We hire filming gear to small film and TV crews, and they keep asking for aerial shots without a helicopter. I want an octocopter camera drone that we can rent out, about 100 a year. Crews will fly it all day, land it badly and throw it in a van. It has to survive dropping the last 8 cm, and our bench staff must be able to change a broken arm with hand tools. If one motor quits, it still has to come home. Dry weather only. Pilots lose track of which end is the front, so make that obvious, at dusk too.

It carries the customer's camcorder on the normal 1/4-20 tripod thread: usually 0.55 kg, 1 kg at most. The usual one is 70 mm tall. With its wide-angle hood it reaches 134 mm ahead of the thread, and its battery 76 mm behind. The camera must look from 15 degrees up to straight down, at 90 degrees a second or better. The horizon must stay level while the craft banks 25 degrees, corrected at 60 degrees a second. Rotor buzz mustn't show in the footage. The operator needs a live picture, and our ground receivers are on 1.2 GHz.

Keep it under 1.5 m across with the propellers turning, and under 6 kg ready to fly with the usual camcorder. Our chargers are set up for 14.8 V lithium packs. Plan on 720 W in hover and 0.16 hours in the air. I'd like parts and bench time to stay under 2,500 euros, camera not included. Which processes and suppliers you use is up to you.

---

**Eight discs inside 1.5 m**

I start from mass. My goal is 5.0 kg, but the groups (hub 0.55, arms with motors 1.75, electronics 0.4, legs 0.33, gimbal 0.78, packs 0.98, camera 0.55) add up to about 5.35 kg without cables, so I size for that, and for 5.8 kg with a 1 kg camera.

Hover then takes 5.35 × 9.81 / 8 = 6.6 N a rotor. A 13-inch disc needs an ideal 37 W for that, or 294 W for eight. At 41% overall efficiency that is the 720 W allowed. Ten-inch blades would need 13/10 of it, about 940 W. Fifteen-inch blades with the same tip gap would make the craft 1,514 mm wide. So it is 13 inches on a 500 mm radius: 1,330 mm over the blades, with 53 mm between neighbouring tips.

With a thrust coefficient of 0.06, one rotor gives 0.06 × 1.225 × 125² × 0.33⁴ = 13.6 N at 7,500 rpm. If a motor stops, the three left that turn its way must balance the other four in yaw. At 13.6, 13.6 and 11 N they allow twice their sum, 76 N, against 57 N for the heaviest craft without its cables. Hover asks about 0.11 N m a motor and full speed about 0.23; the bought 600 rpm/V outrunner is rated at 0.25. The propeller hub is turned from 7075 and bolted to the bell with four M2.5 screws, so the 4 mm shaft only centres it.

**Arms that meet the ground**

Carbon tube would be lighter, but it costs more, and round tube needs shaped clamps at hub, motor and leg. The price decides for 10 × 10 × 1 mm 6061 square tube, sawn and drilled, with flats wherever something bolts on. Full thrust bends it by 13.6 N × 402 mm at the hub plates' edge: 5.5 N m on a section modulus of 98 mm³, or 56 MPa.

Landing is the worse case. I estimate 15 to 28 N m at that edge for an 8 cm drop, still to be tested. The bare tube yields at 98 mm³ × 240 MPa = 24 N m. The four arms that carry legs therefore get a 7.5 mm square liner, bedded in epoxy out to 180 mm radius, past both leg clamps. Together they yield at about 33 N m. No bolt passes through the tube there. The clamps grip it from outside, and at the hub the bolts run beside it, which also leaves the bore free for the motor leads. Only at the motor do screws cross the tube, and a solid plug stops them from crushing it.

Two identical 2 mm aluminium plates, laser-cut, sandwich all eight arms. Printed nylon seats 9.6 mm high locate the 10 mm tubes without taking the clamping force. Printing suits these seats and the lead bushes, since moulds would weigh on the price at this volume. The clamps are slices of two extruded sections. Legs are 6 mm 7075, laser-cut, with moulded rubber feet.

**Holding the horizon**

The aircraft can turn itself, so the gimbal needs only roll and tilt. A roll shaft behind the camera would have to stand clear of the battery, 92 mm behind the tilt axis, and carry everything overhung. I use two circular arcs around the camera instead, running on six flanged bearings. As the lens swings down, the battery's corners pass the arcs at up to 106 mm from the roll axis, with the camera trimmed right back, inside the arcs' 107 mm. I guessed the battery's shape, so this 1 mm has to be measured on the real camcorder.

Direct-drive gimbal motors would be smooth, but the price points to two standard 1 N m servos, good for a third of that continuously. In roll, a 1 kg camera set 19 mm to the left, with the tilt servo and pulley on the same side, needs about 0.3 N m. A servo straight on the axis would have almost nothing left. A 22-tooth brass pinion on teeth pitched as 256 gives 11.6 to 1: 3.4 N m steady and 70 degrees a second. At stall the tooth force is 1 N m / 11 mm = 91 N, roughly 95 MPa at the root of the 2 mm thick 7075 arc. The middle roller axle is pressed down in a slot until the play is gone.

Tilt runs through a 20 to 80 tooth belt, which divides the servo's gear play by four and gives 1.25 N m. It could reach about 210 degrees a second, and I count on 120. A 1 kg camera trimmed to within 5 mm needs 0.05 N m. Each servo reads an outside potentiometer, driven from the pinion for roll and from the cradle's shaft for tilt. The roll track ends at 32 degrees; a pin in a slotted pulley stops the tilt about 3 degrees beyond its range.

**Using the batteries as ballast**

The gimbal hangs on four silicone balls of 6 N/mm. Alone with the camera, at 1.33 kg, it would swing at 21 Hz. With the packs on the same deck it is 2.3 kg and 16 Hz, against the rotors' 87 Hz in hover. A 20 mm washer under each ball holds the deck if one tears.

Two 5 Ah packs in parallel give 148 Wh, and 80% of that at 720 W lasts 0.164 h. Their leads rise through grommets to a round distribution board with eight controllers and a fuse for each. Those fuses can't guard the leads below them, where a short would burn until someone pulled a plug, so each pack has a 125 A fuse of its own at the root of its red lead. Full throttle takes 100 A from each pack. If one fuse blows, the other pack hovers the craft on 49 A, and its fuse is specified to hold the 200 A of full throttle for 5 seconds. That is beyond the pack's 150 A and the plug's 180 A, so on one pack the throttle must be capped. The flight board and the satellite receiver stand above it, under a polycarbonate dome that lets the signal through. Motor leads run inside the arms to a plug at the board's rim. The two leads to the roll frame are each tied to a leg and hang in free loops. The video transmitter sits on a leg below its four-lobed 1.2 GHz antenna. With arming by radio alone, a stray command could start the blades over hands at the battery plugs. So a latching switch sits low on the front right leg, about 50 mm above the sole: the flight board starts no motor until it is pressed in, and ignores it once they turn. After landing, the pilot stops the motors by radio, and the crew release the switch before they reach for the plugs. The front arm is red and the rear one yellow, with red and green lamps beneath.

**Building it and changing an arm**

Each arm is finished on the bench with motor, leads and seats, then laid on the lower plate. The upper plate, legs and boards follow. The gimbal is built as a unit, lifted on to its posts and held by four screws from below. Dome, antenna, packs, camera and propellers come last. To change an arm, staff take out the packs, take off the antenna, whose lobes overhang the dome, lift the dome (four screws), pull that arm's plugs, remove its four bolts and any leg, and loosen its neighbours' nuts. The inner nuts sit 6 mm below the power board, so they need a thin spanner.

**Where it stands**

- Width: met, 1,330 mm.
- Mass: not shown. The 5.35 kg, over my own 5.0 kg goal, lacks the cables; the motor leads alone add about 24 × 0.5 m × 11 g/m = 0.13 kg. To be weighed against 6 kg.
- Payload of 1 kg: met in the drives, and in the tray at about 455 N mm / 85 mm³ = 5 MPa, against a yield of 160. In the dampers it is to be tested: I estimate 0.83 kg on the most loaded one, which is rated for 0.9.
- Hover power and 0.16 h: to be tested. With those leads the sum gives about 746 W and 0.159 h, both just missed, so weight must come off. With a 1 kg camera I expect only about 0.14 h. Is that enough for the buyer, or should the packs grow? The dampers, with an estimated 0.07 kg to spare on the worst one, would have to be checked for the heavier packs.
- Motor failure, the 8 cm drop, the arm change and visibility at dusk: to be tested.
- Roll: met, 30 degrees each way at 70 degrees a second.
- Tilt: met only with the craft level, 20 up to 90 down at 120 degrees a second. Beyond 5 degrees nose down it loses the 15 up, and nose up it loses straight down: the pulley's slot must grow, with room to match. But the front propeller's far edge stands only about 24 degrees above the level lens, so upward shots will show it, and level ones may too when the craft flies forward with its nose down. Will the buyer's crews accept that? A clear view needs the camera hung much lower.
- Vibration: to be tested. A bare arm with its motor swings at about 15 Hz, close to the gimbal's 16; other dampers or stiffer arms must part them.
- Live picture at 1.2 GHz: to be tested for range.
- Dry weather: accepted; the windings are open.
- Cost: not costed; to be set against 2,500 euros before release.
- All-day use and the van: not shown. Arm fatigue and gear wear have to be worked out, and a case designed.

One more weak spot must go: a landing with the lens down is missed. Pointed straight down, the hood reaches 29 to 39 mm below the soles, depending on the camera's trim, so the controller must level the gimbal before landing. If that fails, the craft lands on the lens and may tip with its blades turning. Tilted 77 degrees and rolled 30, the hood's corner reaches 62 mm below the soles, so the legs must grow by more than that; the give in an 8 cm drop, the arms' new landing load and the longer legs' hold against buckling sideways have to be worked out.

There is no main fuse or cut-off, because either could drop the craft; the battery plugs are the only isolators. That is why each pack is fused on its own and the switch on the leg guards the hands at the plugs.

**Lens first**

The model that follows still has the short legs, the short tilt slot and the excess weight. They hold up its release, and so do the two questions to the buyer: a lower camera would need longer legs still.

design.py (build123d, millimetres) builds the pieces and their assembly, and ends with product, the parts list, where each made piece names the folder of its shop programs. Its other words: bodies: what moves as one, the first standing still; joins: how the copies of a body hold; joints: a tree, each at 0 in the pose drawn; couples: gears, screws, belts and cables; cables: drawn only; order: each copy with the way it comes from, and how far; show: about six seconds of the product at work; carries: the load of its use; yearly: how many are made in a year; spec: the ratings, loads, sizes and flows of such a product; drives: what moves each axis; tools: tool points with their payload; balances: it walks, flies, swims or balances. Part 1 of 3:

FILE: design.py
"""Octocopter camera drone with a two-axis servo gimbal."""

import math

from build123d import *


# The craft's own frame has x forward along arm 1, y to the left, and z = 0 in the plane of the arms.
HEIGHT = 296  # of that plane over the soles
HEADING = 45
ARMS = range(1, 9)  # numbered clockwise from above
ARM_STEP = 45
LIT_ARMS = (1, 3, 5, 7)
LEG_ARMS = (2, 4, 6, 8)
SWITCH_ARM, VIDEO_ARM, RADIO_ARM, TILT_ARM = 2, 4, 6, 8
VOLTS = 14.8
SHEET = 2
M3_HOLE, M3_SINK = 3.4, 6.8

# Arms
TUBE, TUBE_WALL = 10, 1
ARM_ROOT, ARM_LENGTH = 54, 470
ARM_BOLTS, ARM_BOLT_Y = (62, 88), 8.5  # they pass beside the tube, so that its bore is free for the leads
SEAT_END, SEAT_LIP, SEAT_MOUTH, SEAT_PEG, PEG_HOLE = 92, 2.5, 5.4, 3.8, 4
SEAT_H = TUBE - 0.4  # lower than any tube, so that the plates clamp the arm; the bolts take 0.6 N m beyond their nuts' drag
INSERT, INSERT_WALL = 7.5, 1  # square tube and bar, which slide into an arm and are bedded in gap-filling epoxy
INSERT_OFF = 0.2  # from the bore's middle: each lies on one wall while it cures
SLEEVE_LENGTH, PLUG_BAR = 126, 42
MOTOR_R = 500
LEAD_SLOT_R, LEAD_SLOT = 459, (20, 7.8)
LEAD_SLOT_CORNER = 1.6
BUSH_FLANGE, BUSH_OPENING, BUSH_T, BUSH_PLAY = (24, 10), (17, 6.8), 2.5, 0.3

# Hub
HUB_D, HUB_BORE = 195, 34  # the plates back the dome's skirt against a knock
HUB_FACE = TUBE / 2 + SHEET
WINDOWS = ((47, 10), (78, 16))  # radius and diameter, between the arms
GROMMET_WALL, GROMMET_RIM, GROMMET_LIP = 2, 2.5, 2
WIDE_WINDOW, WIDE_ANGLES = 22, (22.5, -22.5, 157.5, -157.5)  # an XT60 plug passes their grommets
LEAD_WINDOW_R, LEAD_WINDOW = 45.5, (15, 10)
STACK = 45  # the square of the boards' holes
POST_R, POST_ANGLES, POST_LENGTH = 63, (67.5, 112.5, 247.5, 292.5), 30
DAMPER_X, DAMPER_Y = 73, 50

# Dome; its tool gives the inside
DOME_R, DOME_WALL, DOME_DRAFT, DOME_SHOULDER = 99, 1.4, 3, 28
DOME_DECK = HUB_FACE + POST_LENGTH
TURRET_R, TURRET_TOP_R, TURRET_TOP, TURRET_CORNER, TURRET_EDGE = 56, 52, 80, 5, 3
NOTCH_WIDTH, NOTCH_TOP = 22, 6

# Motor, 2814 outrunner
MOTOR_D, MOTOR_H = 35, 33
MOTOR_HOLES = (25, 19)  # along and across the arm
MOTOR_SHAFT, MOTOR_STUB = 4, 5
MOTOR_BASE, MOTOR_SKIRT = 5.5, 7.5
BELL_PCD, BELL_CROWN = 17, 4.5  # four M2.5 holes in the bell take the propeller's hub
MOTOR_BEARINGS = (1, 23)
STATOR_D, STATOR_Z, STATOR_STACK, STATOR_BORE = 28, 10.5, 14, 12
AIR_GAP, MAGNET = 0.4, 2
LEAD_ANGLE, LEAD_BOSS_R = 135, 19
MOTOR_PLATE_LENGTH, MOTOR_PLATE_WIDTH, MOTOR_PLATE_BORE = 36, 28, 9.5

# Propeller, 13 x 4.5 inch
PROP_HUB_D, PROP_HUB_H, PROP_HUB_BORE_DEPTH = 11.5, 8, 6
PROP_FLANGE_D, PROP_FLANGE, PROP_FLANGE_HOLE = 23, 4, 2.7
STUD, STUD_LENGTH, STUD_THREAD = 6, 20, 12
PROP_BOSS_D, PROP_BORE, PROP_BELOW, PROP_ABOVE = 14, 6.1, 4, 6
PROP_EDGE = 0.5  # thickness at the edges of a blade
# radius, width in plan, blade angle, height of the back
BLADE = ((4, 10, 3, 4), (14, 13, 10, 3.6), (26, 18, 18, 3.1), (40, 23, 20, 2.8), (56, 26.5, 18, 2.5), (74, 27, 14, 2.2), (92, 25.5, 11, 1.9),
         (110, 23, 9.5, 1.6), (126, 20, 8, 1.3), (140, 16.5, 7.5, 1), (151, 13, 7, 0.8), (159, 9.5, 6.5, 0.6), (165, 5, 6, 0.3))
PROP_ANGLES = {1: 13, 2: -56, 3: -12, 4: -92, 5: -65, 6: -88, 7: 16, 8: 26}

# Legs
CLAMPS = (121, 163)
CLAMP_WIDTH, CLAMP_LENGTH, CLAMP_H, CLAMP_GAP, CLAMP_SCREWS, CLAMP_PLAY = 26, 14, 9, 1, 19, 0.15
LUG, LUG_END = 5, -23  # a leg is screwed flat against it
LEG_T, LEG_PIN_Z, LEG_EAR = 6, -18, 6.8
LEG_RAIL, LEG_RUNG = 4, 4
LEG_RAILS = (125, 158)  # where the rails start
LEG_TIP, LEG_TIP_WIDTH, LEG_TIP_HOLE = (290, -288), 8, 2.9
LEG_RUNGS = ((-69, -69), (-95, -86), (-113, -114), (-141, -132), (-157, -159), (-181, -176), (-202, -203))  # z on the inner and outer rail
LEG_SOLID = -232  # the rails run together here
FOOT_LENGTH, FOOT_WIDTH, FOOT_H, FOOT_SOLE, SOCKET_FLARE = 23, 12, 12, 4, 3
FOOT_AXIS = HEIGHT + LEG_TIP[1]
LEG_TIP_R = FOOT_AXIS - FOOT_SOLE

# Lights and radios
STRIP_START, STRIP_LENGTH, STRIP_WIDTH, STRIP_T = 130, 328, 8, 1
LAMPS, LAMP_PITCH, LAMP = 17, 19, 5
TIES = (147, 441)
RADIO = (27, 36, 8)
LEG_LEAN = 29
VIDEO_AT, RECEIVER_AT, BUZZER_AT = (161, -53), (173, -75), (135, -35)
SWITCH_AT, SWITCH = (266, -245), (10, 18, 7)  # low down, where the leg is solid
ANTENNA_AT, SMA_HOLE, SMA_THREAD = (141, -14), 6.5, 11.4  # SMA bulkhead, 1/4-36; 7.6 of it is left for the coupling nut
STEM_LENGTH, FEED_D = 86, 8
FEED_LEVELS = (-10, 1, 1.7, 5.5)  # shield, insulator and tip, from the lobes' centre
LOBE_ENDS, LOBE_HOLE = (1.5, 3), 1.1  # the level spoke ends in the shield and the leaning one in the tip
LOBE_R, LOBE_WIRE, LOBE_BEND, LOBE_LEAN = 75, 1, 2, 45

# Boards
BOARD, POWER_BOARD = 1.6, 2
POWER_SPACER, FLIGHT_MOUNT, NAV_SPACER = 10, 15, POST_LENGTH  # the last leaves room for the plugs
POWER_Z = HUB_FACE + POWER_SPACER
POWER_TOP = POWER_Z + POWER_BOARD
FLIGHT_Z = POWER_TOP + FLIGHT_MOUNT
NAV_Z = FLIGHT_Z + BOARD + NAV_SPACER
PLUG_TOP = NAV_Z - 3  # the leads turn here
POWER_D, RECESS_R, RECESS_WIDTH, RECESS_CORNER, POST_CLEAR = 144, 38, 12, 2, 8
ESC_R, ESC_SIZE, ESC_GAP = 56, (38, 20), 2  # a controller stands on its pins' collars, clear of the board
MOTOR_SOCKET_X, MOTOR_PLUG, MOTOR_PLUG_NOSE, MOTOR_PINS = 17, (8, 12, 5.4), (5, 10, 3.6), 3.5  # MR30; its mouth faces outward
BOARD_HOLE = 3.2
FLIGHT_SIZE, FLIGHT_CORNER = 58, 5
OUTLET = (62.5, 17)  # a socket beside each controller
LINK_OUTLET = 62  # the flight board's, midway between two controllers
BATTERY_PAD, BATTERY_HOLE = (10.5, 9), 3.6  # for 12 AWG
LAND_Y, LAND_HOLE = 8.2, 2  # the power pins of a controller
BUS_LAND_X, BUS_HOLE = -15, 1  # its clock and data pins
FLIGHT_SOCKETS = {"roll": (24, 3.8), "tilt": (24, 13.2), "link": (24, -9.5), "switch": (24, -16), "radio": (-24, 13.2), "servo supply": (-22, 5.2), "buzzer": (-24, -2), "navigation": (-24, -11.5)}
REGULATOR_X, REGULATOR = -75, (16, 30, 9)

# Battery tray
# It rests on four hollow silicone dampers of 6 N/mm, at the feet of posts that pass through it. Under 2.3 kg they sink 0.9 and swing at 16 Hz
DAMPER, DAMPER_D, DAMPER_NECK, DAMPER_BORE, DAMPER_WEB = 14, 22, 16, 13, 2
DAMPER_WASHER = (3.2, 20, 1.2)  # wider than the tray's hole, so that a torn damper drops nothing
DAMPER_POST_D, POST_SPIGOT, POST_TAP, POST_EDGE = 8, 6, 11, 0.3
DECK_Z = -56  # its upper face
DAMPER_Z = DECK_Z - SHEET - DAMPER
DAMPER_POST = -HUB_FACE - DAMPER_Z
DECK_OUTLINE = ((56, 37), (86, 37), (86, 63), (52, 72), (30, 91))  # one quarter
PACK, PACK_SHIFT, PAD = (49, 150, 33), -8, 2  # the usual four-cell 5 Ah pack, lying flat
PACK_LEADS, PACK_FUSE = ((-17, -27), (17, -44)), (16, 5.2, 7)  # x and z where the leads leave each pack; the red one starts at the fuse
STRAP_Y, STRAP_WIDTH, STRAP_T = 24, 20, 1.2
PLUG_LENGTH, PLUG_PINS = 16, 7.2  # half of an XT60 pair
PLUGS = (((44, -139, -63), (-0.45, 0, 0.9)), ((-54, -86, -70), (0, 0, 1)))

# Gimbal; its sizes count from where roll and tilt axes cross
GIMBAL_X, GIMBAL_Z = 0, -212
ROLL_RANGE, TILT_RANGE = (-30, 30), (-20, 90)
ARC_R, ARC_INNER_R, ARC_END, ARC_GAP = 126, 107, -38, 28
ARC_FACE = ARC_GAP / 2 + SHEET
ARC_RELIEF = 36  # the left end runs straight up so far, past the belt
TRACK_R, TRACK_WIDTH, TRACK_ANGLE = 116, 10.4, 52
ROLLER_BORE, ROLLER_D, ROLLER_W, ROLLER_FLANGE, ROLLER_ANGLE = 5, 10, 4, (11.6, 0.8), 20  # MF105
ROLLER_SLOT = 6.2  # the middle axle is pressed down in it until its rollers bear on the track's inner wall, and clamped
SPACER_ANGLE, SPACER_D, SPACER_TAP = 58, 6, 8
SHIM, END_PLAY = 0.5, 0.05
HANGER_X = ARC_FACE + END_PLAY + ROLLER_FLANGE[1] + SHIM  # the inner face of a hanger plate
AXLE_D, AXLE_PILOT, AXLE_TAP, AXLE_PLAY = 6, 1.7, 10, 0.01  # each journal runs on into a hanger plate
AXLE_JOURNAL = ROLLER_W + SHIM + AXLE_PILOT
AXLE_LENGTH = 2 * (HANGER_X + AXLE_PILOT)
MODULE, ARC_TEETH, PINION_TEETH, SECTOR_TEETH, BACKLASH = 1, 256, 22, 50, 0.1
PINION_Z = MODULE * (ARC_TEETH + PINION_TEETH) / 2
PINION_NOSE, PINION_FACE, PINION_LENGTH, PINION_HUB = 3, 5, 15, 14
COUPLING_D, COUPLING_HUB, COUPLING_DISC, COUPLING_GAP = 16, 7, 4, 0.5  # Oldham, between pinion and potentiometer
PINION_STUB, PINION_HOLE, POT_SHAFT_D, COUPLING_PLAY = 6.35, 3.2, 6, 0.02
BAR, BAR_Y, BAR_SCREWS, BAR_TAP = 12, 64, 10, 8
BAR_TOP = DECK_Z - SHEET - GIMBAL_Z
BAR_Z = BAR_TOP - 7  # its end holes
HANGER_OUTLINE = ((71, 152), (71, 141), (45, 102), (35, 102), (18, 107))  # one half
TRUSS_OUTER, TRUSS_INNER = ((21, 147), (57, 147), (40, 119)), ((13, 142), (31, 112), (7, 112), (7, 126))
POT_HOLE, POT_D, POT_LENGTH, POT_SHAFT = 7.2, 16, 14, 19  # M7 bush
POT_LUG_R, POT_LUG, POT_FLAT = 6.6, 2, 2.5
SERVO_CASE, SERVO_UP, SERVO_DOWN, SERVO_AXIS = (40.4, 20), 10, 26.7, 10.1  # standard size
SERVO_EARS, SERVO_EAR_T, SERVO_HOLES = 54.5, 2.5, (49.5, 10)
SERVO_HOLE = 4.4  # its play on the screws sets the roll mesh
WASHER, WIDE_WASHER = (3.2, 7, 0.5), (3.2, 9, 0.8)  # ISO 7089 and 7093
SERVO_MID = SERVO_AXIS - SERVO_CASE[0] / 2
SPLINE_D, SPLINE_ROOT, SPLINE_TEETH, SPLINE_TOP, SPLINE_GRIP = 5.9, 5.4, 25, 15.4, 3.3  # 25-tooth servo spline
SERVO_SPACER, SERVO_WINDOW, SERVO_WINDOW_CORNER, SPLINE_PLAY = 10, (42, 21.6), 2.2, 0.02
BLOCK_Y, BLOCK_T, BLOCK_BOTTOM, BLOCK_TOP, DRIVE_BLOCK_TOP = 109, 10, -36, 18, 66
BLOCK_SCREWS, BLOCK_TAP = (-12, -30), 8
BEARING_BORE, BEARING_D, BEARING_W, BEARING_SHOULDER = 6, 13, 5, 11  # 686
BEARING_SEAT = BEARING_D - 0.01  # N7
SENSOR_SCREWS, SENSOR_D, SENSOR_H, SENSOR_COLLAR = 26, 19, 7, (11, 5)
BELT_PITCH, BELT_TEETH, SMALL_TEETH, LARGE_TEETH, BELT_CENTRES, BELT_WIDTH, PULLEY_WIDTH = 2, 100, 20, 80, 45.98, 10, 12  # GT2
BELT_EASE = 0.3  # the tilt servo goes in so much nearer the axis, is slid outward on its screws until the belt is taut, and clamped
WINDOW_X = BELT_CENTRES - BELT_EASE + SERVO_AXIS - SERVO_CASE[0] + SERVO_WINDOW[0] / 2
STOP_R, STOP_PIN, STOP_SLOT, STOP_OVER = 18, (4, 20), 4.6, 2  # the pin ends the tilt 3 degrees beyond its range
STOP_HOLE = STOP_PIN[0] - 0.02
STUB_FLANGE_D, STUB_FLANGE, STUB_D, STUB_PCD, STUB_JOURNAL, STUB_END_D, STUB_FLAT = 23, 3, 8, 15, 4.8, 4, 1.5
STUB_EDGE, STUB_PLAY, JOURNAL_PLAY = 0.3, 0.04, 0.02  # a block slides off its stub, to change the belt
TRAY_T = 3
CHEEK_Y, CHEEK_R, CHEEK_X, BEND_R = 91, 12, (-59, -15), 3
CHEEK_WINDOW = ((-39, -24), (-17, -24), (-17, -7))
STUB_SHOULDER = BLOCK_Y - CHEEK_Y
STUB_LENGTH = STUB_SHOULDER + BLOCK_T + SENSOR_H + SENSOR_COLLAR[1]
TRAY_Z = -39  # its underside
TRAY_REAR, TRAY_FRONT = (-75, 64), (3, 74)
TRAY_SLOTS = ((-56, 60, 37, 5), (-33, 61, 32, 5), (-13, 66, 24, 7))  # x, y, length, width; one on each side
TRAY_MID_SLOT, CAMERA_SLOT = (-42, 64, 5), (-16, 68, 6.5)  # x, length, width; the latter for a 1/4-20 UNC screw
CAMERA_Y = 19
CAMERA_TRIM = 5  # a cross slot under the screw's head lets the camera slide so far fore or aft, to balance it
CAMERA_Z = TRAY_Z + TRAY_T + PAD
CAMERA_PAD = (-30, 62, 56)  # x, length, width
CONVERTER_AT, CONVERTER = (-114, 18), (7, 17, 44)
LOOP_TIE_Z = LEG_RUNGS[2][0]  # each lead to the roll frame is tied to a leg at this rung, and hangs from there in a free loop
POT_LEAD, POT_LEAD_R = 1.6, 124  # the tilt potentiometer's lead is bonded along the rear arc's inner face, outside the track

MIN = (Align.CENTER, Align.CENTER, Align.MIN)
MAX = (Align.CENTER, Align.CENTER, Align.MAX)
SIDES = (1, -1)


def polar(radius, angle):
    return radius * math.cos(math.radians(angle)), radius * math.sin(math.radians(angle))


def corners(x, y):
    return [(a * x, b * y) for a in SIDES for b in SIDES]


def mirrored(points):
    return [(-y, z) for y, z in points[::-1]]


POSTS = [polar(POST_R, angle) for angle in POST_ANGLES]
STACK_HOLES = corners(STACK / 2, STACK / 2)
DAMPERS = corners(DAMPER_X, DAMPER_Y)
ARM_BOLT_HOLES = [(r, side * ARM_BOLT_Y) for r in ARM_BOLTS for side in SIDES]
BELL_HOLES = [polar(BELL_PCD / 2, angle) for angle in (45, 135, 225, 315)]
BAR_HOLES = [(GIMBAL_X + x, y) for x, y in corners(BAR_SCREWS / 2, BAR_Y)]
ROLLER_OFF = (TRACK_WIDTH - ROLLER_D) / 2
ROLLERS = [polar(TRACK_R + ROLLER_OFF, 90 - side * ROLLER_ANGLE) for side in SIDES] + [(0, TRACK_R - ROLLER_OFF)]
SPACERS = [polar(TRACK_R, 90 - side * SPACER_ANGLE) for side in SIDES]
ARC_HOLES = SPACERS + [(side * (BLOCK_Y + BLOCK_T / 2), z) for side in SIDES for z in BLOCK_SCREWS]
EAR_HOLES = [(SERVO_MID + x, y) for x, y in corners(SERVO_HOLES[0] / 2, SERVO_HOLES[1] / 2)]
STUB_HOLES = [polar(STUB_PCD / 2, angle) for angle in (0, 120, 240)]


# ---------------------------------------------------------------- airframe

def make_arm():
    with BuildPart() as arm:
        with BuildSketch(Plane.YZ.offset(ARM_ROOT)):
            Rectangle(TUBE, TUBE)
            Rectangle(TUBE - 2 * TUBE_WALL, TUBE - 2 * TUBE_WALL, mode=Mode.SUBTRACT)
        extrude(amount=ARM_LENGTH)
        with Locations(*[(MOTOR_R + side * MOTOR_HOLES[0] / 2, 0) for side in SIDES]):
            Hole(M3_HOLE / 2)
        with Locations(Plane((ARM_BOLTS[0], 0, 0), z_dir=(0, 1, 0))):  # for the pegs of its seats
            Hole(PEG_HOLE / 2)
        with BuildSketch(Plane.XZ):  # the motor's leads enter here
            with Locations((LEAD_SLOT_R, 0)):
                RectangleRounded(*LEAD_SLOT, LEAD_SLOT_CORNER)
        extrude(amount=-TUBE, mode=Mode.SUBTRACT)
    return arm.part


def make_arm_seat():
    """One of two that hold an arm's root between the hub plates. Its peg locates the tube, and its lip keeps the leads off the sawn end."""
    start, outside = ARM_ROOT - SEAT_LIP, 2 * ARM_BOLT_Y - TUBE / 2
    with BuildPart() as seat:
        with BuildSketch():
            Polygon((start, 0), (ARM_ROOT, 0), (ARM_ROOT, TUBE / 2), (SEAT_END, TUBE / 2), (SEAT_END, outside), (start, outside), align=None)
        extrude(amount=SEAT_H / 2, both=True)
        fillet(seat.edges().filter_by(Axis.Z).group_by(Axis.Y)[-1], 2)
        with Locations(Plane((start, 0, 0), z_dir=(1, 0, 0))):
            Cylinder(SEAT_MOUTH / 2, SEAT_LIP, align=MIN, mode=Mode.SUBTRACT)
            Cone(SEAT_MOUTH / 2 + 1, SEAT_MOUTH / 2, 1, align=MIN, mode=Mode.SUBTRACT)
        with Locations(Plane((ARM_BOLTS[0], TUBE / 2, 0), z_dir=(0, -1, 0))):
            Cone(SEAT_PEG / 2, SEAT_PEG / 2 - 0.2, TUBE_WALL - 0.1, align=MIN)
        with Locations(*[(x, ARM_BOLT_Y) for x in ARM_BOLTS]):
            Hole(M3_HOLE / 2)
    return seat.part


def make_arm_sleeve():
    """Lines an arm that carries a leg, from its root to beyond the clamps."""
    with BuildPart() as sleeve:
        with BuildSketch(Plane.YZ):
            Rectangle(INSERT, INSERT)
            Rectangle(INSERT - 2 * INSERT_WALL, INSERT - 2 * INSERT_WALL, mode=Mode.SUBTRACT)
        extrude(amount=SLEEVE_LENGTH)
    return sleeve.part


PLUG_END = ARM_ROOT + ARM_LENGTH - MOTOR_R


def make_arm_plug():
    """Fills the tube under the motor, so that the screws can't crush it."""
    with BuildPart() as plug:
        with Locations((PLUG_END - PLUG_BAR / 2, 0)):
            Box(PLUG_BAR, INSERT, INSERT)
        with GridLocations(MOTOR_HOLES[0], 0, 2, 1):
            Hole(M3_HOLE / 2)
    return plug.part


def make_lead_bush():
    """Keeps the motor's leads off the edges of the arm's slot; a tongue at each end locates it there."""
    with BuildPart() as bush:
        with BuildSketch():
            RectangleRounded(*BUSH_FLANGE, 2.5)
        extrude(amount=BUSH_T)
        with BuildSketch():
            RectangleRounded(LEAD_SLOT[0] - BUSH_PLAY, LEAD_SLOT[1] - BUSH_PLAY, LEAD_SLOT_CORNER)
            Rectangle(BUSH_OPENING[0], LEAD_SLOT[1], mode=Mode.SUBTRACT)
        extrude(amount=-TUBE_WALL)
        with BuildSketch():
            RectangleRounded(*BUSH_OPENING, 1)
        extrude(amount=BUSH_T, both=True, mode=Mode.SUBTRACT)
    return bush.part


def make_hub_plate():
    with BuildPart() as plate:
        with BuildSketch():
            Circle(HUB_D / 2)
            Circle(HUB_BORE / 2, mode=Mode.SUBTRACT)
            for radius, d in WINDOWS:
                with PolarLocations(radius, len(ARMS), ARM_STEP / 2):
                    Circle(d / 2, mode=Mode.SUBTRACT)
            with Locations(*[polar(WINDOWS[1][0], angle) for angle in WIDE_ANGLES]):
                Circle(WIDE_WINDOW / 2, mode=Mode.SUBTRACT)
            with PolarLocations(LEAD_WINDOW_R, len(ARMS)):
                RectangleRounded(*LEAD_WINDOW, 1.5, mode=Mode.SUBTRACT)
        extrude(amount=SHEET)
        with PolarLocations(0, len(ARMS)), Locations(*ARM_BOLT_HOLES):
            Hole(M3_HOLE / 2)
        with Locations(*STACK_HOLES, *POSTS, *DAMPERS):
            Hole(M3_HOLE / 2)
    return plate.part


def dome_body(skin, below=0):
    """The dome as a solid, skin outside its tool, and running on below its rim."""
    lean = math.tan(math.radians(DOME_DRAFT))
    rim, deck, top = -HUB_FACE - below, DOME_DECK + skin, TURRET_TOP + skin
    with BuildPart() as body:
        with BuildSketch(Plane.XZ) as half:
            Polygon((0, rim), (DOME_R + skin + below * lean, rim), (DOME_R + skin - (deck + HUB_FACE) * lean, deck), (0, deck), align=None)
            fillet(half.vertices().group_by(Axis.Y)[-1].sort_by(Axis.X)[-1], DOME_SHOULDER + skin)
        revolve(axis=Axis.Z)
        for z, radius in ((deck, TURRET_R), (top, TURRET_TOP_R)):
            with BuildSketch(Plane.XY.offset(z)) as section:
                RegularPolygon(radius + skin * 1.08, len(ARMS))
                fillet(section.vertices(), TURRET_CORNER + skin)
        loft(ruled=True)
        fillet(body.faces().sort_by(Axis.Z)[-1].edges(), TURRET_EDGE + skin)
        fillet([e for e in body.edges().filter_by_position(Axis.Z, deck - 0.01, deck + 0.01) if math.hypot(*tuple(e @ 0.5)[:2]) < POST_R], TURRET_EDGE - skin)
    return body.part


def make_dome():
    outside, inside = dome_body(DOME_WALL), dome_body(0, 1)
    with BuildPart() as dome:
        add(outside)
        add(inside, mode=Mode.SUBTRACT)
        with Locations((0, 0, NOTCH_TOP)), PolarLocations(DOME_R, len(ARMS)):
            Box(TUBE, NOTCH_WIDTH, 2 * TUBE, align=MAX, mode=Mode.SUBTRACT)  # for an arm and the wires beside it
        with Locations(*POSTS):
            Hole(M3_HOLE / 2)
    return dome.part


def make_motor_plate():
    with BuildPart() as plate:
        with BuildSketch() as outline:
            Rectangle(MOTOR_PLATE_LENGTH, TUBE)
            Circle(MOTOR_PLATE_WIDTH / 2)
            fillet(outline.vertices(), 2)
            Circle(MOTOR_PLATE_BORE / 2, mode=Mode.SUBTRACT)  # clears the shaft's end
        extrude(amount=SHEET)
        with GridLocations(MOTOR_HOLES[0], 0, 2, 1):
            Hole(M3_HOLE / 2)
        with GridLocations(0, MOTOR_HOLES[1], 1, 2):
            Hole(M3_HOLE / 2)
    return plate.part


def make_propeller_hub():
    """Its flange is screwed to the motor's bell; the shaft only centres it."""
    with BuildPart() as hub:
        Cylinder(PROP_FLANGE_D / 2, PROP_FLANGE, align=MIN)
        chamfer(hub.edges().filter_by(GeomType.CIRCLE), 0.4)
        Cylinder(PROP_HUB_D / 2, PROP_HUB_H, align=MIN)
        chamfer(hub.edges().group_by(Axis.Z)[-1], 0.4)
        with Locations((0, 0, PROP_HUB_H)):
            Cylinder(STUD / 2, STUD_LENGTH, align=MIN)  # M6
        chamfer(hub.edges().group_by(Axis.Z)[-1], 0.7)
        Cylinder(MOTOR_SHAFT / 2, PROP_HUB_BORE_DEPTH, align=MIN, mode=Mode.SUBTRACT)
        Cone(MOTOR_SHAFT / 2 + 0.3, MOTOR_SHAFT / 2, 0.3, align=MIN, mode=Mode.SUBTRACT)
        with Locations(*BELL_HOLES):
            Hole(PROP_FLANGE_HOLE / 2)
    return hub.part


def clamp_section(lug):
    """Half a clamp across the arm, lying above it; the shoe with its lug is drawn the same way up."""
    half = [(TUBE / 2 + CLAMP_PLAY, TUBE / 2), (TUBE / 2 + CLAMP_PLAY, CLAMP_GAP / 2), (CLAMP_WIDTH / 2, CLAMP_GAP / 2), (CLAMP_WIDTH / 2, CLAMP_H)]
    rise = [(-LEG_T / 2, CLAMP_H), (-LEG_T / 2, -LUG_END), (-LEG_T / 2 - LUG, -LUG_END), (-LEG_T / 2 - LUG, CLAMP_H)] if lug else []
    with BuildSketch() as section:
        Polygon(*half, *rise, *mirrored(half), align=None)
        fillet([v for v in section.vertices() if v.Y > TUBE / 2 + 1], 0.6)
    return section.sketch


def make_clamp_cap():
    with BuildPart() as cap:
        extrude(Plane.YZ * clamp_section(False), amount=CLAMP_LENGTH / 2, both=True)
        with GridLocations(0, CLAMP_SCREWS, 1, 2):
            Hole(M3_HOLE / 2)
    return cap.part


def make_clamp_shoe():
    with BuildPart() as shoe:
        extrude(Plane.YZ * clamp_section(True), amount=CLAMP_LENGTH / 2, both=True)
        with GridLocations(0, CLAMP_SCREWS, 1, 2):
            Hole(1.5)  # M3
        with Locations(Plane((0, 0, -LEG_PIN_Z), z_dir=(0, 1, 0))):
            Hole(1.5)  # M3
    return shoe.part


def rail(which, z, off=0):
    """The point at height z on the inner (0) or outer (1) rail of a leg, off to the outside of its middle."""
    end = LEG_TIP[0] + (LEG_TIP_WIDTH - LEG_RAIL) * (which - 0.5)
    slope = (end - LEG_RAILS[which]) / (LEG_TIP[1] - LEG_PIN_Z)
    return LEG_RAILS[which] + slope * (z - LEG_PIN_Z) + off * math.hypot(1, slope), z


def make_leg():
    with BuildPart() as leg:
        with BuildSketch():
            Polygon(*[rail(k, z, (k - 0.5) * LEG_RAIL) for k, z in ((0, LEG_PIN_Z), (0, LEG_TIP[1]), (1, LEG_TIP[1]), (1, LEG_PIN_Z))], align=None)
            Polygon(*[rail(k, z, (0.5 - k) * LEG_RAIL) for k, z in ((0, 0), (0, LEG_SOLID), (1, LEG_SOLID), (1, 0))], align=None, mode=Mode.SUBTRACT)
            for inner, outer in LEG_RUNGS:
                a, b = Vector(rail(0, inner)), Vector(rail(1, outer))
                with Locations((a + b) / 2):
                    Rectangle((b - a).length - 1, LEG_RUNG, rotation=math.degrees(math.atan2(b.Y - a.Y, b.X - a.X)))
            with Locations(*[(x, LEG_PIN_Z) for x in CLAMPS]):
                Circle(LEG_EAR)
            with Locations(LEG_TIP):
                Circle(LEG_TIP_R)  # stands in the foot's socket
        extrude(amount=LEG_T)
        with Locations(*[(x, LEG_PIN_Z) for x in CLAMPS]):
            Hole(M3_HOLE / 2)
        with Locations(LEG_TIP):
            Hole(LEG_TIP_HOLE / 2)
    return leg.part


def foot_socket(length):
    """It fits the leg's tip, so that the foot can't turn on its screw."""
    mouth = LEG_TIP_R + length * math.tan(math.radians(SOCKET_FLARE))
    with BuildPart() as socket:
        with BuildSketch(Plane.XZ):
            Circle(LEG_TIP_R)
            Polygon((-LEG_TIP_R, 0), (LEG_TIP_R, 0), (mouth, length), (-mouth, length), align=None)
        extrude(amount=LEG_T / 2, both=True)
    return socket.part


def make_foot():
    """Its screw lies on the y axis, and z runs up the leg."""
    socket = foot_socket(FOOT_H)
    with BuildPart() as foot:
        with BuildSketch(Plane.XZ):
            with Locations(Rot(0, 0, -LEG_LEAN) * Pos(0, FOOT_H / 2 - FOOT_AXIS)):
                RectangleRounded(FOOT_LENGTH, FOOT_H, 4.5)
        extrude(amount=FOOT_WIDTH / 2, both=True)
        fillet(foot.faces().filter_by(Plane.XZ).edges(), 0.8)
        add(socket, mode=Mode.SUBTRACT)
        with Locations(Plane.XZ):
            Hole(LEG_TIP_HOLE / 2)
    return foot.part


def make_antenna_bracket():
    x, y = ANTENNA_AT[0] - CLAMPS[0], ANTENNA_AT[1]
    with BuildPart() as bracket:
        with BuildSketch() as outline:
            half = CLAMP_LENGTH / 2
            Polygon((-half, 14), (-half, y - half), (x + half, y - half), (x + half, y + half), (half, 14), align=None)
            fillet(outline.vertices(), 4)
        extrude(amount=SHEET)
        with GridLocations(0, CLAMP_SCREWS, 1, 2):
            Hole(M3_HOLE / 2)
        with Locations((x, y)):
            Hole(SMA_HOLE / 2)
    return bracket.part


def lobe_turn():
    """The angle at the feed point between a spoke and the middle of its bend, and the spoke's length to that bend."""
    return math.degrees(math.asin(LOBE_BEND / (LOBE_R - LOBE_BEND))), math.sqrt((LOBE_R - LOBE_BEND) ** 2 - LOBE_BEND ** 2)


def make_antenna_lobe():
    angle, spoke = lobe_turn()
    with BuildPart() as lobe:
        with BuildLine():
            Line((LOBE_ENDS[0], 0), (spoke, 0))
            RadiusArc((spoke, 0), polar(LOBE_R, angle), -LOBE_BEND)
            RadiusArc(polar(LOBE_R, angle), polar(LOBE_R, 90 - angle), -LOBE_R)
            RadiusArc(polar(LOBE_R, 90 - angle), (0, spoke), -LOBE_BEND)
            Line((0, spoke), (0, LOBE_ENDS[1]))
        with BuildSketch(Plane.YZ.offset(LOBE_ENDS[0])):
            Circle(LOBE_WIRE / 2)
        sweep()
    return lobe.part


def make_power_board():
    with BuildPart() as board:
        with BuildSketch():
            Circle(POWER_D / 2)
            with PolarLocations(RECESS_R + POWER_D / 4, len(ARMS)):
                RectangleRounded(POWER_D / 2, RECESS_WIDTH, RECESS_CORNER, mode=Mode.SUBTRACT)
            with Locations(*POSTS):
                Circle(POST_CLEAR / 2, mode=Mode.SUBTRACT)
        extrude(amount=POWER_BOARD)
        with Locations(*STACK_HOLES):
            Hole(BOARD_HOLE / 2)
        with Locations(*corners(*BATTERY_PAD)):
            Hole(BATTERY_HOLE / 2)
        for x, d in ((0, LAND_HOLE), (BUS_LAND_X, BUS_HOLE)):
            with PolarLocations(ESC_R + x, len(ARMS)), GridLocations(0, 2 * LAND_Y, 1, 2):
                Hole(d / 2)
    return board.part


def make_flight_board():
    with BuildPart() as board:
        with BuildSketch():
            RectangleRounded(FLIGHT_SIZE, FLIGHT_SIZE, FLIGHT_CORNER)
        extrude(amount=BOARD)
        with Locations(*STACK_HOLES):
            Hole(BOARD_HOLE / 2)
    return board.part


# ---------------------------------------------------------------- gimbal

def pillar(d, length, depth, spigots=((), ())):
    """A round pillar, tapped M3 at both ends; a spigot, at its lower or upper end, is a diameter and a length."""
    low, high = (spigot or (d, 0) for spigot in spigots)
    with BuildPart() as part:
        with Locations((0, 0, low[1])):
            Cylinder(d / 2, length - low[1] - high[1], align=MIN)
        for (spigot_d, spigot_length), z, way in ((low, 0, 1), (high, length, -1)):
            with Locations(Plane((0, 0, z), z_dir=(0, 0, way))):
                if spigot_length:
                    Cylinder(spigot_d / 2, spigot_length, align=MIN)
        ends = part.edges().filter_by(GeomType.CIRCLE).group_by(Axis.Z)
        chamfer(ends[0] + ends[-1], POST_EDGE)
        with Locations(Plane.XY, Plane((0, 0, length), z_dir=(0, 0, -1))):
            Cylinder(1.5, depth, align=MIN, mode=Mode.SUBTRACT)
    return part.part


POST_SPIGOTS = ((POST_SPIGOT, DAMPER_WEB), ())
AXLE_SPIGOTS = ((ROLLER_BORE - AXLE_PLAY, AXLE_JOURNAL),) * 2


def make_damper_post():
    return pillar(DAMPER_POST_D, DAMPER_POST, POST_TAP, POST_SPIGOTS)


def make_arc_spacer():
    return pillar(SPACER_D, ARC_GAP, SPACER_TAP)


def make_roller_axle():
    return pillar(AXLE_D, AXLE_LENGTH, AXLE_TAP, AXLE_SPIGOTS)  # its shoulders touch the inner rings only


def make_battery_tray():
    quarter = list(DECK_OUTLINE)
    half = quarter + [(-x, y) for x, y in quarter[::-1]]
    with BuildPart() as tray:
        with BuildSketch() as outline:
            Polygon(*half, *[(-x, -y) for x, y in half], align=None)
            fillet(outline.vertices(), 6)
            with Locations(*corners(PACK[0] + STRAP_T / 2, STRAP_Y)):
                SlotOverall(STRAP_WIDTH + 4, 3, rotation=90, mode=Mode.SUBTRACT)
            with GridLocations(42, 34, 2, 3):  # lightening
                RectangleRounded(34, 27, 4, mode=Mode.SUBTRACT)
        extrude(amount=SHEET)
        with Locations(*DAMPERS):
            Hole(DAMPER_NECK / 2)
        with Locations((0, 0, SHEET)), Locations(*BAR_HOLES):
            CounterSinkHole(M3_HOLE / 2, M3_SINK / 2, counter_sink_angle=90)  # no head stands under the cells
    return tray.part


def make_battery_pad():
    with BuildPart() as pad:
        with BuildSketch():
            RectangleRounded(2 * PACK[0] - 4, PACK[1] - 6, 5)
        extrude(amount=PAD)
    return pad.part


def hanger(windows, middle_hole, holes, lug=False):
    with BuildPart() as plate:
        with BuildSketch() as outline:
            Polygon(*HANGER_OUTLINE[::-1], *[(-y, z) for y, z in HANGER_OUTLINE], align=None)
            fillet(outline.vertices(), 4)
        extrude(amount=SHEET)
        for window in windows:
            with BuildSketch() as opening:
                Polygon(*window, align=None)
                fillet(opening.vertices(), 1.5)
            extrude(amount=SHEET, both=True, mode=Mode.SUBTRACT)
        with Locations((0, PINION_Z)):
            Hole(middle_hole / 2)
        if lug:
            with Locations((0, PINION_Z - POT_LUG_R)):
                Hole(POT_LUG / 2 + 0.1)
        with Locations(*ROLLERS[:2]):
            Hole(ROLLER_BORE / 2)  # reamed
        with BuildSketch():
            with Locations(ROLLERS[2]):
                SlotOverall(ROLLER_SLOT, ROLLER_BORE + 0.2, rotation=90)
        extrude(amount=SHEET, mode=Mode.SUBTRACT)
        with Locations((BAR_Y, BAR_Z), (-BAR_Y, BAR_Z), *holes):
            Hole(M3_HOLE / 2)
    return plate.part


def make_rear_hanger():
    return hanger([TRUSS_OUTER, TRUSS_INNER, mirrored(TRUSS_OUTER), mirrored(TRUSS_INNER)], POT_HOLE, [], lug=True)


def make_front_hanger():
    low = [(22, 126), *TRUSS_INNER[1:]]
    return hanger([mirrored(TRUSS_OUTER), low, mirrored(low)], PINION_HUB + 1, [(-x, PINION_Z + y) for x, y in EAR_HOLES])


def make_hanger_bar():
    with BuildPart() as bar:
        Box(2 * HANGER_X, BAR, BAR, align=MAX)
        for side in SIDES:
            with Locations(Plane((side * HANGER_X, 0, BAR_Z - BAR_TOP), z_dir=(side, 0, 0))):
                Hole(1.5, BAR_TAP)  # M3
        with GridLocations(BAR_SCREWS, 0, 2, 1):
            Hole(1.5)  # M3
    return bar.part


def tooth_gap(teeth):
    """One gap between involute teeth of 20 degrees, about the x axis."""
    pitch = MODULE * teeth / 2
    base, root, tip = pitch * math.cos(math.radians(20)), pitch - 1.25 * MODULE, pitch + 1.2 * MODULE
    involute = lambda r: math.tan(a := math.acos(min(base / r, 1))) - a
    half = lambda r: math.degrees((math.pi * MODULE / 2 + BACKLASH) / (2 * pitch) + involute(r) - involute(pitch))
    low = max(root, base)
    radii = (low, (low + tip) / 2, tip)
    with BuildSketch() as gap:
        with BuildLine():
            for side in SIDES:
                ThreePointArc(*[polar(r, side * half(r)) for r in radii])
            Line(polar(tip, half(tip)), polar(tip, -half(tip)))
            Polyline(*[polar(r, side * half(r)) for side in SIDES for r in sorted({low, root})[::-side]])
        make_face()
    return gap.sketch


def arc_outline(toothed, stock=0):
    """An arc of the roll frame before its teeth are cut; stock is left on the walls of its track."""
    span = 180 * SECTOR_TEETH / ARC_TEETH
    with BuildSketch() as outline:
        Circle(ARC_R)
        if toothed:
            tip = MODULE * (ARC_TEETH / 2 + 1)
            with BuildLine():
                Polyline(polar(tip, 90 - span), (0, 0), polar(tip, 90 + span))
                CenterArc((0, 0), tip, 90 - span, 2 * span)
            make_face()
        Circle(ARC_INNER_R, mode=Mode.SUBTRACT)
        Rectangle(2 * ARC_INNER_R, ARC_R, align=(Align.CENTER, Align.MAX), mode=Mode.SUBTRACT)
        Rectangle(ARC_INNER_R, ARC_RELIEF, align=(Align.MIN, Align.MIN), mode=Mode.SUBTRACT)
        fillet([v for v in outline.vertices() if abs(v.Y - ARC_RELIEF) < 0.01], 2)
        with Locations((0, ARC_END)):
            Rectangle(3 * ARC_R, ARC_R, align=(Align.CENTER, Align.MAX), mode=Mode.SUBTRACT)
        fillet(outline.vertices().group_by(Axis.Y)[0], 3)
        SlotArc(Edge.make_three_point_arc(*[polar(TRACK_R, 90 + k * TRACK_ANGLE) for k in (-1, 0, 1)]), TRACK_WIDTH - 2 * stock, mode=Mode.SUBTRACT)
        with Locations(*ARC_HOLES):
            Circle(M3_HOLE / 2, mode=Mode.SUBTRACT)
    return outline.sketch


def make_rear_arc():
    with BuildPart() as arc:
        extrude(arc_outline(False), amount=SHEET, dir=(0, 0, 1))
    return arc.part


def make_front_arc():
    gap, span = tooth_gap(ARC_TEETH), 360 * SECTOR_TEETH / ARC_TEETH
    with BuildPart() as arc:
        extrude(arc_outline(True), amount=SHEET, dir=(0, 0, 1))
        with BuildSketch():
            with PolarLocations(0, SECTOR_TEETH + 1, 90 - span / 2, span, endpoint=True):
                add(gap)
        extrude(amount=SHEET, both=True, mode=Mode.SUBTRACT)
    return arc.part


def spline(play):
    return [polar((SPLINE_ROOT if k % 2 else SPLINE_D) / 2 + play, 180 * k / SPLINE_TEETH) for k in range(2 * SPLINE_TEETH)]


def make_roll_pinion():
    gap = tooth_gap(PINION_TEETH)
    with BuildPart() as pinion:
        Cylinder(PINION_HUB / 2, PINION_NOSE, align=MIN)
        chamfer(pinion.edges().group_by(Axis.Z)[0], 0.4)
        Cylinder((PINION_STUB - COUPLING_PLAY) / 2, PINION_LENGTH, align=MIN)  # for the coupling; the servo's screw bears on its end
        chamfer(pinion.edges().group_by(Axis.Z)[-1], 0.3)
        with BuildSketch(Plane.XY.offset(PINION_NOSE)):
            Circle(MODULE * (PINION_TEETH / 2 + 1))
            with PolarLocations(0, PINION_TEETH):
                add(gap, mode=Mode.SUBTRACT)
        extrude(amount=PINION_FACE)
        with BuildSketch():
            Polygon(*spline(SPLINE_PLAY), align=None)
        extrude(amount=SPLINE_GRIP, mode=Mode.SUBTRACT)
        Hole(PINION_HOLE / 2)
    return pinion.part


def tilt_block(top, taps, driven):
    """A bearing block between the arcs: x is up, and z = 0 is its outer face."""
    with BuildPart() as block:
        with BuildSketch():
            with Locations(((top + BLOCK_BOTTOM) / 2, 0)):
                RectangleRounded(top - BLOCK_BOTTOM, ARC_GAP, 2)
            if driven:
                with Locations((WINDOW_X, 0)):
                    RectangleRounded(*SERVO_WINDOW, SERVO_WINDOW_CORNER, mode=Mode.SUBTRACT)
                with Locations((-STOP_R, 0)):
                    Circle(STOP_HOLE / 2, mode=Mode.SUBTRACT)
        extrude(amount=BLOCK_T)
        with Locations((0, 0, BLOCK_T)):
            CounterBoreHole(BEARING_SHOULDER / 2, BEARING_SEAT / 2, BEARING_W)
            Cone(BEARING_SEAT / 2, BEARING_SEAT / 2 + 0.4, 0.4, align=MAX, mode=Mode.SUBTRACT)
        with Locations(*taps):
            Hole(1.5)  # M3
        for x in BLOCK_SCREWS:
            for side in SIDES:
                with Locations(Plane((x, side * ARC_GAP / 2, BLOCK_T / 2), z_dir=(0, side, 0))):
                    Hole(1.5, BLOCK_TAP)  # M3
    return block.part


DRIVE_TAPS = [(BELT_CENTRES + x, y) for x, y in EAR_HOLES]
SENSOR_TAPS = [(side * SENSOR_SCREWS / 2, 0) for side in SIDES]


def make_drive_block():
    return tilt_block(DRIVE_BLOCK_TOP, DRIVE_TAPS, True)


def make_sensor_block():
    return tilt_block(BLOCK_TOP, SENSOR_TAPS, False)


def stub_shaft(steps):
    """A flange that lies inside a cheek, and steps of diameter and height outward from it."""
    with BuildPart() as stub:
        Cylinder(STUB_FLANGE_D / 2, STUB_FLANGE, align=MAX)
        chamfer(stub.edges().filter_by(GeomType.CIRCLE), STUB_EDGE)
        for d, height in steps:
            Cylinder(d / 2, height, align=MIN)
            chamfer(stub.edges().group_by(Axis.Z)[-1], STUB_EDGE)
        with Locations(*STUB_HOLES):
            Hole(M3_HOLE / 2)
    return stub.part


STUB_STEPS = [(STUB_D - STUB_PLAY, STUB_SHOULDER), (BEARING_BORE - JOURNAL_PLAY, STUB_SHOULDER + STUB_JOURNAL)]
SENSOR_STEPS = STUB_STEPS + [(STUB_END_D - STUB_PLAY, STUB_LENGTH)]


def make_drive_stub():
    blank = stub_shaft(STUB_STEPS)
    with BuildPart() as stub:
        add(blank)
        with Locations((0, 0, STUB_SHOULDER + STUB_JOURNAL)):
            Hole(1.5, SPACER_TAP)  # M3; its screw clamps the bearing that locates the tray
    return stub.part


def make_sensor_stub():
    blank = stub_shaft(SENSOR_STEPS)
    with BuildPart() as stub:
        add(blank)
        with Locations((STUB_FLAT, 0, STUB_LENGTH)):  # for the potentiometer's set screw
            Box(STUB_D, STUB_D, SENSOR_COLLAR[1], align=(Align.MIN, Align.CENTER, Align.MAX), mode=Mode.SUBTRACT)
    return stub.part


def tray_floor():
    edge = CHEEK_Y - BEND_R
    half = [TRAY_FRONT, (CHEEK_X[1], edge - 2), (CHEEK_X[1], edge), (CHEEK_X[0], edge), (CHEEK_X[0], edge - 2), TRAY_REAR]
    with BuildSketch() as floor:
        Polygon(*half, *[(x, -y) for x, y in half[::-1]], align=None)
        fillet([v for v in floor.vertices() if abs(v.Y) < edge - 3], 8)
        for x, y, length, width in TRAY_SLOTS:
            with Locations((x, y), (x, -y)):
                SlotOverall(length, width, rotation=90, mode=Mode.SUBTRACT)
        for x, length, width in (TRAY_MID_SLOT, CAMERA_SLOT):
            with Locations((x, 0)):
                SlotOverall(length, width, rotation=90, mode=Mode.SUBTRACT)
        with Locations((CAMERA_SLOT[0], CAMERA_Y)):
            SlotCenterToCenter(2 * CAMERA_TRIM, CAMERA_SLOT[2], mode=Mode.SUBTRACT)
    return floor.sketch


CHEEK_ROOT = TRAY_Z + TRAY_T + BEND_R


def tray_cheek(stock=0):
    """A cheek from the end of its bend up, raked forward to the tilt axis; stock is left in its bore."""
    feet = [(x, CHEEK_ROOT + 2) for x in CHEEK_X]
    touch = [polar(CHEEK_R, math.degrees(math.atan2(z, x) + side * math.acos(CHEEK_R / math.hypot(x, z)))) for (x, z), side in zip(feet, (-1, 1))]
    with BuildSketch() as cheek:
        with BuildLine():
            Polyline(touch[0], feet[0], (CHEEK_X[0], CHEEK_ROOT), (CHEEK_X[1], CHEEK_ROOT), feet[1], touch[1])
            ThreePointArc(touch[1], polar(CHEEK_R, 45), touch[0])
        make_face()
        with BuildSketch(mode=Mode.SUBTRACT) as window:
            Polygon(*CHEEK_WINDOW, align=None)
            fillet(window.vertices(), 2)
        Circle(STUB_D / 2 - stock, mode=Mode.SUBTRACT)
        with Locations(*[(y, x) for x, y in STUB_HOLES]):
            Circle(M3_HOLE / 2, mode=Mode.SUBTRACT)
    return cheek.sketch


def make_camera_tray():
    floor, cheek = tray_floor(), tray_cheek()
    with BuildPart() as tray:
        extrude(Plane.XY.offset(TRAY_Z) * floor, amount=TRAY_T, dir=(0, 0, 1))
        for side in SIDES:
            with BuildSketch(Plane.YZ.offset(CHEEK_X[0])):
                with Locations((side * (CHEEK_Y - BEND_R), CHEEK_ROOT)):
                    Circle(BEND_R + TRAY_T)
                    Circle(BEND_R, mode=Mode.SUBTRACT)
                    Rectangle(CHEEK_R, CHEEK_R, align=(Align.MIN if side > 0 else Align.MAX, Align.MAX), mode=Mode.INTERSECT)
            extrude(amount=CHEEK_X[1] - CHEEK_X[0], dir=(1, 0, 0))
            extrude(Plane.XZ.offset(-side * CHEEK_Y) * cheek, amount=TRAY_T, dir=(0, side, 0))
    return tray.part


def make_camera_pad():
    with BuildPart() as pad:
        with BuildSketch():
            with Locations((CAMERA_PAD[0] - CAMERA_SLOT[0], 0)):
                RectangleRounded(*CAMERA_PAD[1:], 4)
            SlotCenterToCenter(2 * CAMERA_TRIM, 8, mode=Mode.SUBTRACT)
        extrude(amount=PAD)
    return pad.part


# ---------------------------------------------------------------- bought units

def propeller(hand):
    """Two blades with a flat face and a cambered back. Hand 1 turns anticlockwise, seen from above."""
    sections = []
    for radius, width, angle, back in BLADE:
        slope = math.tan(math.radians(angle))
        spot = lambda part, rise: (radius, hand * width * (0.5 - part), slope * width * (0.5 - part) + rise)
        crown = [spot(part, PROP_EDGE / 2 + back * share) for part, share in ((0, 0), (0.1, 0.62), (0.33, 1), (0.66, 0.68), (1, 0))]
        face = [crown[-1], spot(1, -PROP_EDGE / 2), spot(0, -PROP_EDGE / 2), crown[0]]
        sections.append(Wire([Edge.make_spline(crown, parameters=[0, 0.13, 0.36, 0.68, 1]), *Wire.make_polygon(face, close=False).edges()]))
    blade = Solid.make_loft(sections)
    with BuildPart() as prop:
        with Locations((0, 0, -PROP_BELOW)):
            Cylinder(PROP_BOSS_D / 2, PROP_BELOW + PROP_ABOVE, align=MIN, rotation=(0, 0, 90))
        with PolarLocations(0, 2):
            add(blade)
        Hole(PROP_BORE / 2)
    return prop.part


def make_left_propeller():
    return propeller(1)


def make_right_propeller():
    return propeller(-1)


def make_motor_base():
    r, tube, top = MOTOR_D / 2, STATOR_BORE / 2, MOTOR_BEARINGS[1] + 4
    with BuildPart() as base:
        with BuildSketch(Plane.XZ):
            Polygon((4.5, 0), (r - 2, 0), (r, 3), (r, MOTOR_SKIRT), (r - 1.2, MOTOR_SKIRT), (r - 1.2, MOTOR_BASE), (tube, MOTOR_BASE), (tube, top), (4.5, top),
                    (4.5, MOTOR_BEARINGS[1]), (3.8, MOTOR_BEARINGS[1]), (3.8, MOTOR_BEARINGS[0] + 4), (4.5, MOTOR_BEARINGS[0] + 4), align=None)
        revolve(axis=Axis.Z)
        with PolarLocations(r - 4, 3, LEAD_ANGLE + 90, 270):
            Box(10, 8, MOTOR_BASE, align=MIN, mode=Mode.SUBTRACT)  # cooling windows
        with PolarLocations(LEAD_BOSS_R - 1.5, 1, LEAD_ANGLE):
            Box(3, 5, MOTOR_SKIRT, align=MIN)  # the leads leave here
        with Locations(*[(side * MOTOR_HOLES[0] / 2, 0) for side in SIDES], *[(0, side * MOTOR_HOLES[1] / 2) for side in SIDES]):
            Hole(1.5)
    return base.part


def stator_section():
    with BuildSketch() as section:
        Circle(STATOR_D / 2)
        Circle(STATOR_D / 2 - 1, mode=Mode.SUBTRACT)
        with PolarLocations(STATOR_D / 2, 12, 15):
            Rectangle(4, 1.6, mode=Mode.SUBTRACT)
        with PolarLocations(10.2, 12):
            Rectangle(6.4, 2.4)
        Circle(STATOR_BORE / 2 + 1.6)
        Circle(STATOR_BORE / 2, mode=Mode.SUBTRACT)
    return section.sketch


def make_motor_stator():
    with BuildPart() as stator:
        extrude(Plane.XY.offset(STATOR_Z) * stator_section(), amount=STATOR_STACK, dir=(0, 0, 1))
    return stator.part

def make_motor_windings():
    with BuildPart() as coils:
        with BuildSketch(Plane.XY.offset(STATOR_Z - 2)):
            Circle(STATOR_D / 2 - 1.3)
            Circle(STATOR_BORE / 2 + 1.8, mode=Mode.SUBTRACT)
        extrude(amount=STATOR_STACK + 4)
        with Locations((0, 0, STATOR_Z)):
            with PolarLocations(10.2, 12):
                Box(7, 2.4, STATOR_STACK, align=MIN, mode=Mode.SUBTRACT)
        with Locations((0, 0, STATOR_Z - 1)):
            with PolarLocations(10.2, 12, 15):
                Box(7, 0.6, 2 * STATOR_STACK, align=MIN, mode=Mode.SUBTRACT)
    return coils.part


def make_motor_magnets():
    outside = STATOR_D / 2 + AIR_GAP + MAGNET
    with BuildPart() as magnets:
        with BuildSketch(Plane.XY.offset(STATOR_Z)):
            Circle(outside)
            Circle(outside - MAGNET, mode=Mode.SUBTRACT)
            with PolarLocations(outside - MAGNET, 14):
                Rectangle(2 * MAGNET - 0.8, 1.2, mode=Mode.SUBTRACT)
        extrude(amount=STATOR_STACK)
    return magnets.part


def make_motor_bell():
    r, inside, seat, under = MOTOR_D / 2, STATOR_D / 2 + AIR_GAP + MAGNET, MOTOR_BEARINGS[1] + 4, MOTOR_H - BELL_CROWN
    with BuildPart() as bell:
        with BuildSketch(Plane.XZ):
            Polygon((inside, MOTOR_SKIRT + 0.5), (r, MOTOR_SKIRT + 0.5), (r, MOTOR_H - 4), (r - 3, MOTOR_H - 1.5), (PROP_FLANGE_D / 2, MOTOR_H), (MOTOR_SHAFT / 2, MOTOR_H),
                    (MOTOR_SHAFT / 2, seat + 0.05), (2.8, seat + 0.05), (5, under), (inside - 1, under), (inside, seat + 0.5), align=None)
        revolve(axis=Axis.Z)
        with PolarLocations(13.7, 8, 22.5):
            Hole(2)  # air windows
        with Locations(*BELL_HOLES):
            Hole(1.25)  # M2.5
    return bell.part


def make_motor_shaft():
    with BuildPart() as shaft:
        with Locations((0, 0, -0.6)):
            Cylinder(MOTOR_SHAFT / 2, MOTOR_H + MOTOR_STUB + 0.6, align=MIN)
        chamfer(shaft.edges().group_by(Axis.Z)[-1], 0.3)
        with BuildSketch(Plane.XY.offset(MOTOR_BEARINGS[0] - 0.65)):
            Circle(MOTOR_SHAFT)
            Circle(1.6, mode=Mode.SUBTRACT)
        extrude(amount=0.65, mode=Mode.SUBTRACT)
    return shaft.part


def make_motor_circlip():
    with BuildPart() as clip:
        with BuildSketch(Plane.XY.offset(MOTOR_BEARINGS[0] - 0.65)):
            Circle(3.4)
            Circle(1.6, mode=Mode.SUBTRACT)
            Rectangle(4, 2.6, align=(Align.MIN, Align.CENTER), mode=Mode.SUBTRACT)
        extrude(amount=0.6)
    return clip.part


def ring(bore, d, width):
    with BuildPart() as part:
        Cylinder(d / 2, width, align=MIN)
        Hole(bore / 2)
    return part.part


def make_roller():
    """The outer ring of an MF105, with its flange on z = 0 and its shields."""
    with BuildPart() as roller:
        Cylinder(ROLLER_D / 2, ROLLER_W, align=MIN)
        Cylinder(ROLLER_FLANGE[0] / 2, ROLLER_FLANGE[1], align=MIN)
        with Locations((0, 0, 0), (0, 0, ROLLER_W)):
            Cylinder(ROLLER_D / 2 - 0.6, 0.6, mode=Mode.SUBTRACT)
        Hole(3.25)
    return roller.part


def screw(d, length, button=True):
    """ISO 7380 or ISO 4762."""
    head, high, key = {(3, True): (5.7, 1.65, 2), (2.5, False): (4.5, 2.5, 2), (3, False): (5.5, 3, 2.5)}[d, button]
    with BuildPart() as part:
        with BuildSketch(Plane.XZ):
            crown = [(head / 2, high * 0.15), (head * 0.42, high * 0.6), (head * 0.24, high)] if button else [(head / 2, high - 0.3), (head / 2 - 0.3, high)]
            Polygon((0, -length), (d * 0.38, -length), (d / 2, d * 0.12 - length), (d / 2, 0), (head / 2, 0), *crown, (0, high), align=None)
        revolve(axis=Axis.Z)
        with BuildSketch(Plane.XY.offset(high)):
            RegularPolygon(key / 2, 6, major_radius=False)
        extrude(amount=-0.6 * high, mode=Mode.SUBTRACT)
    return part.part


def countersunk_screw(length):
    """ISO 10642 M3."""
    with BuildPart() as part:
        with BuildSketch(Plane.XZ):
            Polygon((0, -length), (1.2, -length), (1.5, 0.3 - length), (1.5, -1.86), (3.36, 0), (0, 0), align=None)
        revolve(axis=Axis.Z)
        with BuildSketch():
            RegularPolygon(1, 6, major_radius=False)
        extrude(amount=-1.1, mode=Mode.SUBTRACT)
    return part.part


def set_screw(length):
    with BuildPart() as part:
        Cylinder(1.5, length, align=MAX)
        chamfer(part.edges().group_by(Axis.Z)[0], 0.36)
        with BuildSketch():
            RegularPolygon(0.75, 6, major_radius=False)
        extrude(amount=-1.5, mode=Mode.SUBTRACT)
    return part.part


def nut(d, flats, high, collar=0):
    with BuildPart() as part:
        with BuildSketch():
            RegularPolygon(flats / 2, 6, major_radius=False)
        extrude(amount=high)
        if collar:
            with Locations((0, 0, high)):
                Cone(flats * 0.47, flats * 0.4, collar, align=MIN)
        Hole(d / 2)
    return part.part


def standoff(length, stud=0):
    """A hexagonal M3 standoff, tapped right through, or with a stud under z = 0."""
    with BuildPart() as part:
        Cylinder(0.59 * 5.5, length, align=MIN)
        chamfer(part.edges().filter_by(GeomType.CIRCLE), 0.44)
        with BuildSketch():
            RegularPolygon(2.75, 6, major_radius=False, rotation=30)
        extrude(amount=length, mode=Mode.INTERSECT)
        with Locations((0, 0, length)):
            Cylinder(1.5, 6 if stud else length, align=MAX, mode=Mode.SUBTRACT)
        if stud:
            Cylinder(1.175, 0.75, align=MAX)  # undercut
            with Locations((0, 0, -0.75)):
                Cylinder(1.5, stud - 0.75, align=MAX)
            chamfer(part.edges().group_by(Axis.Z)[0], 0.3)
    return part.part


def make_board_damper():
    with BuildPart() as damper:
        Cylinder(4, FLIGHT_MOUNT, align=MIN)
        with Locations((0, 0, FLIGHT_MOUNT)):
            Hole(1.5, 6)
        Cylinder(1.5, 6, align=MAX)
    return damper.part


def make_damper():
    """A hollow ball, as it stands under its load: a web for the post's spigot, and a grooved neck for the tray."""
    wall, foot, neck, lip, top = 1.5, DAMPER_NECK / 2, DAMPER_NECK / 2 + 2, DAMPER - 1.5, DAMPER + SHEET
    with BuildPart() as damper:
        with BuildSketch(Plane.XZ):
            with BuildLine():
                Polyline((foot - wall, DAMPER_WEB), (POST_SPIGOT / 2, DAMPER_WEB), (POST_SPIGOT / 2, 0), (foot, 0), (foot, DAMPER_WEB))
                ThreePointArc((foot, DAMPER_WEB), (DAMPER_D / 2, DAMPER / 2), (foot, lip))
                Polyline((foot, lip), (neck, lip), (neck, DAMPER), (foot, DAMPER), (foot, top), (neck, top), (neck - 1, top + wall), (DAMPER_BORE / 2, top + wall), (DAMPER_BORE / 2, lip))
                ThreePointArc((DAMPER_BORE / 2, lip), (DAMPER_D / 2 - wall, DAMPER / 2), (foot - wall, DAMPER_WEB))
            make_face()
        revolve(axis=Axis.Z)
    return damper.part


def make_stop_pin():
    with BuildPart() as pin:
        Cylinder(STOP_PIN[0] / 2, STOP_PIN[1], align=MIN)
        chamfer(pin.edges().filter_by(GeomType.CIRCLE), 0.4)
    return pin.part


def coupling_hub(bore):
    """Its outer face is on z = 0, its set screw along x."""
    with BuildPart() as hub:
        Cylinder(COUPLING_D / 2, COUPLING_HUB, align=MIN)
        chamfer(hub.edges().group_by(Axis.Z)[0], 0.3)
        with BuildSketch(Plane.XY.offset(COUPLING_HUB)):
            Rectangle(COUPLING_D, 4, rotation=45)
            Circle(COUPLING_D / 2, mode=Mode.INTERSECT)
        extrude(amount=COUPLING_DISC / 2)
        Hole(bore / 2)
        with Locations(Plane((0, 0, COUPLING_HUB / 2), z_dir=(1, 0, 0))):
            Cylinder(1.5, COUPLING_D, align=MIN, mode=Mode.SUBTRACT)  # M3
    return hub.part


def make_coupling_disc():
    with BuildPart() as disc:
        Cylinder(COUPLING_D / 2, COUPLING_DISC, align=MIN)
        Hole(POT_SHAFT_D / 2 + 1)
        for z, angle in ((0, 45), (COUPLING_DISC / 2, -45)):
            with Locations((0, 0, z)):
                Box(COUPLING_D, 4, COUPLING_DISC / 2, rotation=(0, 0, angle), align=MIN, mode=Mode.SUBTRACT)
    return disc.part


def brick(size, edge):
    """A cased or sleeved module, standing on z = 0."""
    with BuildPart() as part:
        Box(*size, align=MIN)
        fillet(part.edges(), edge)
    return part.part
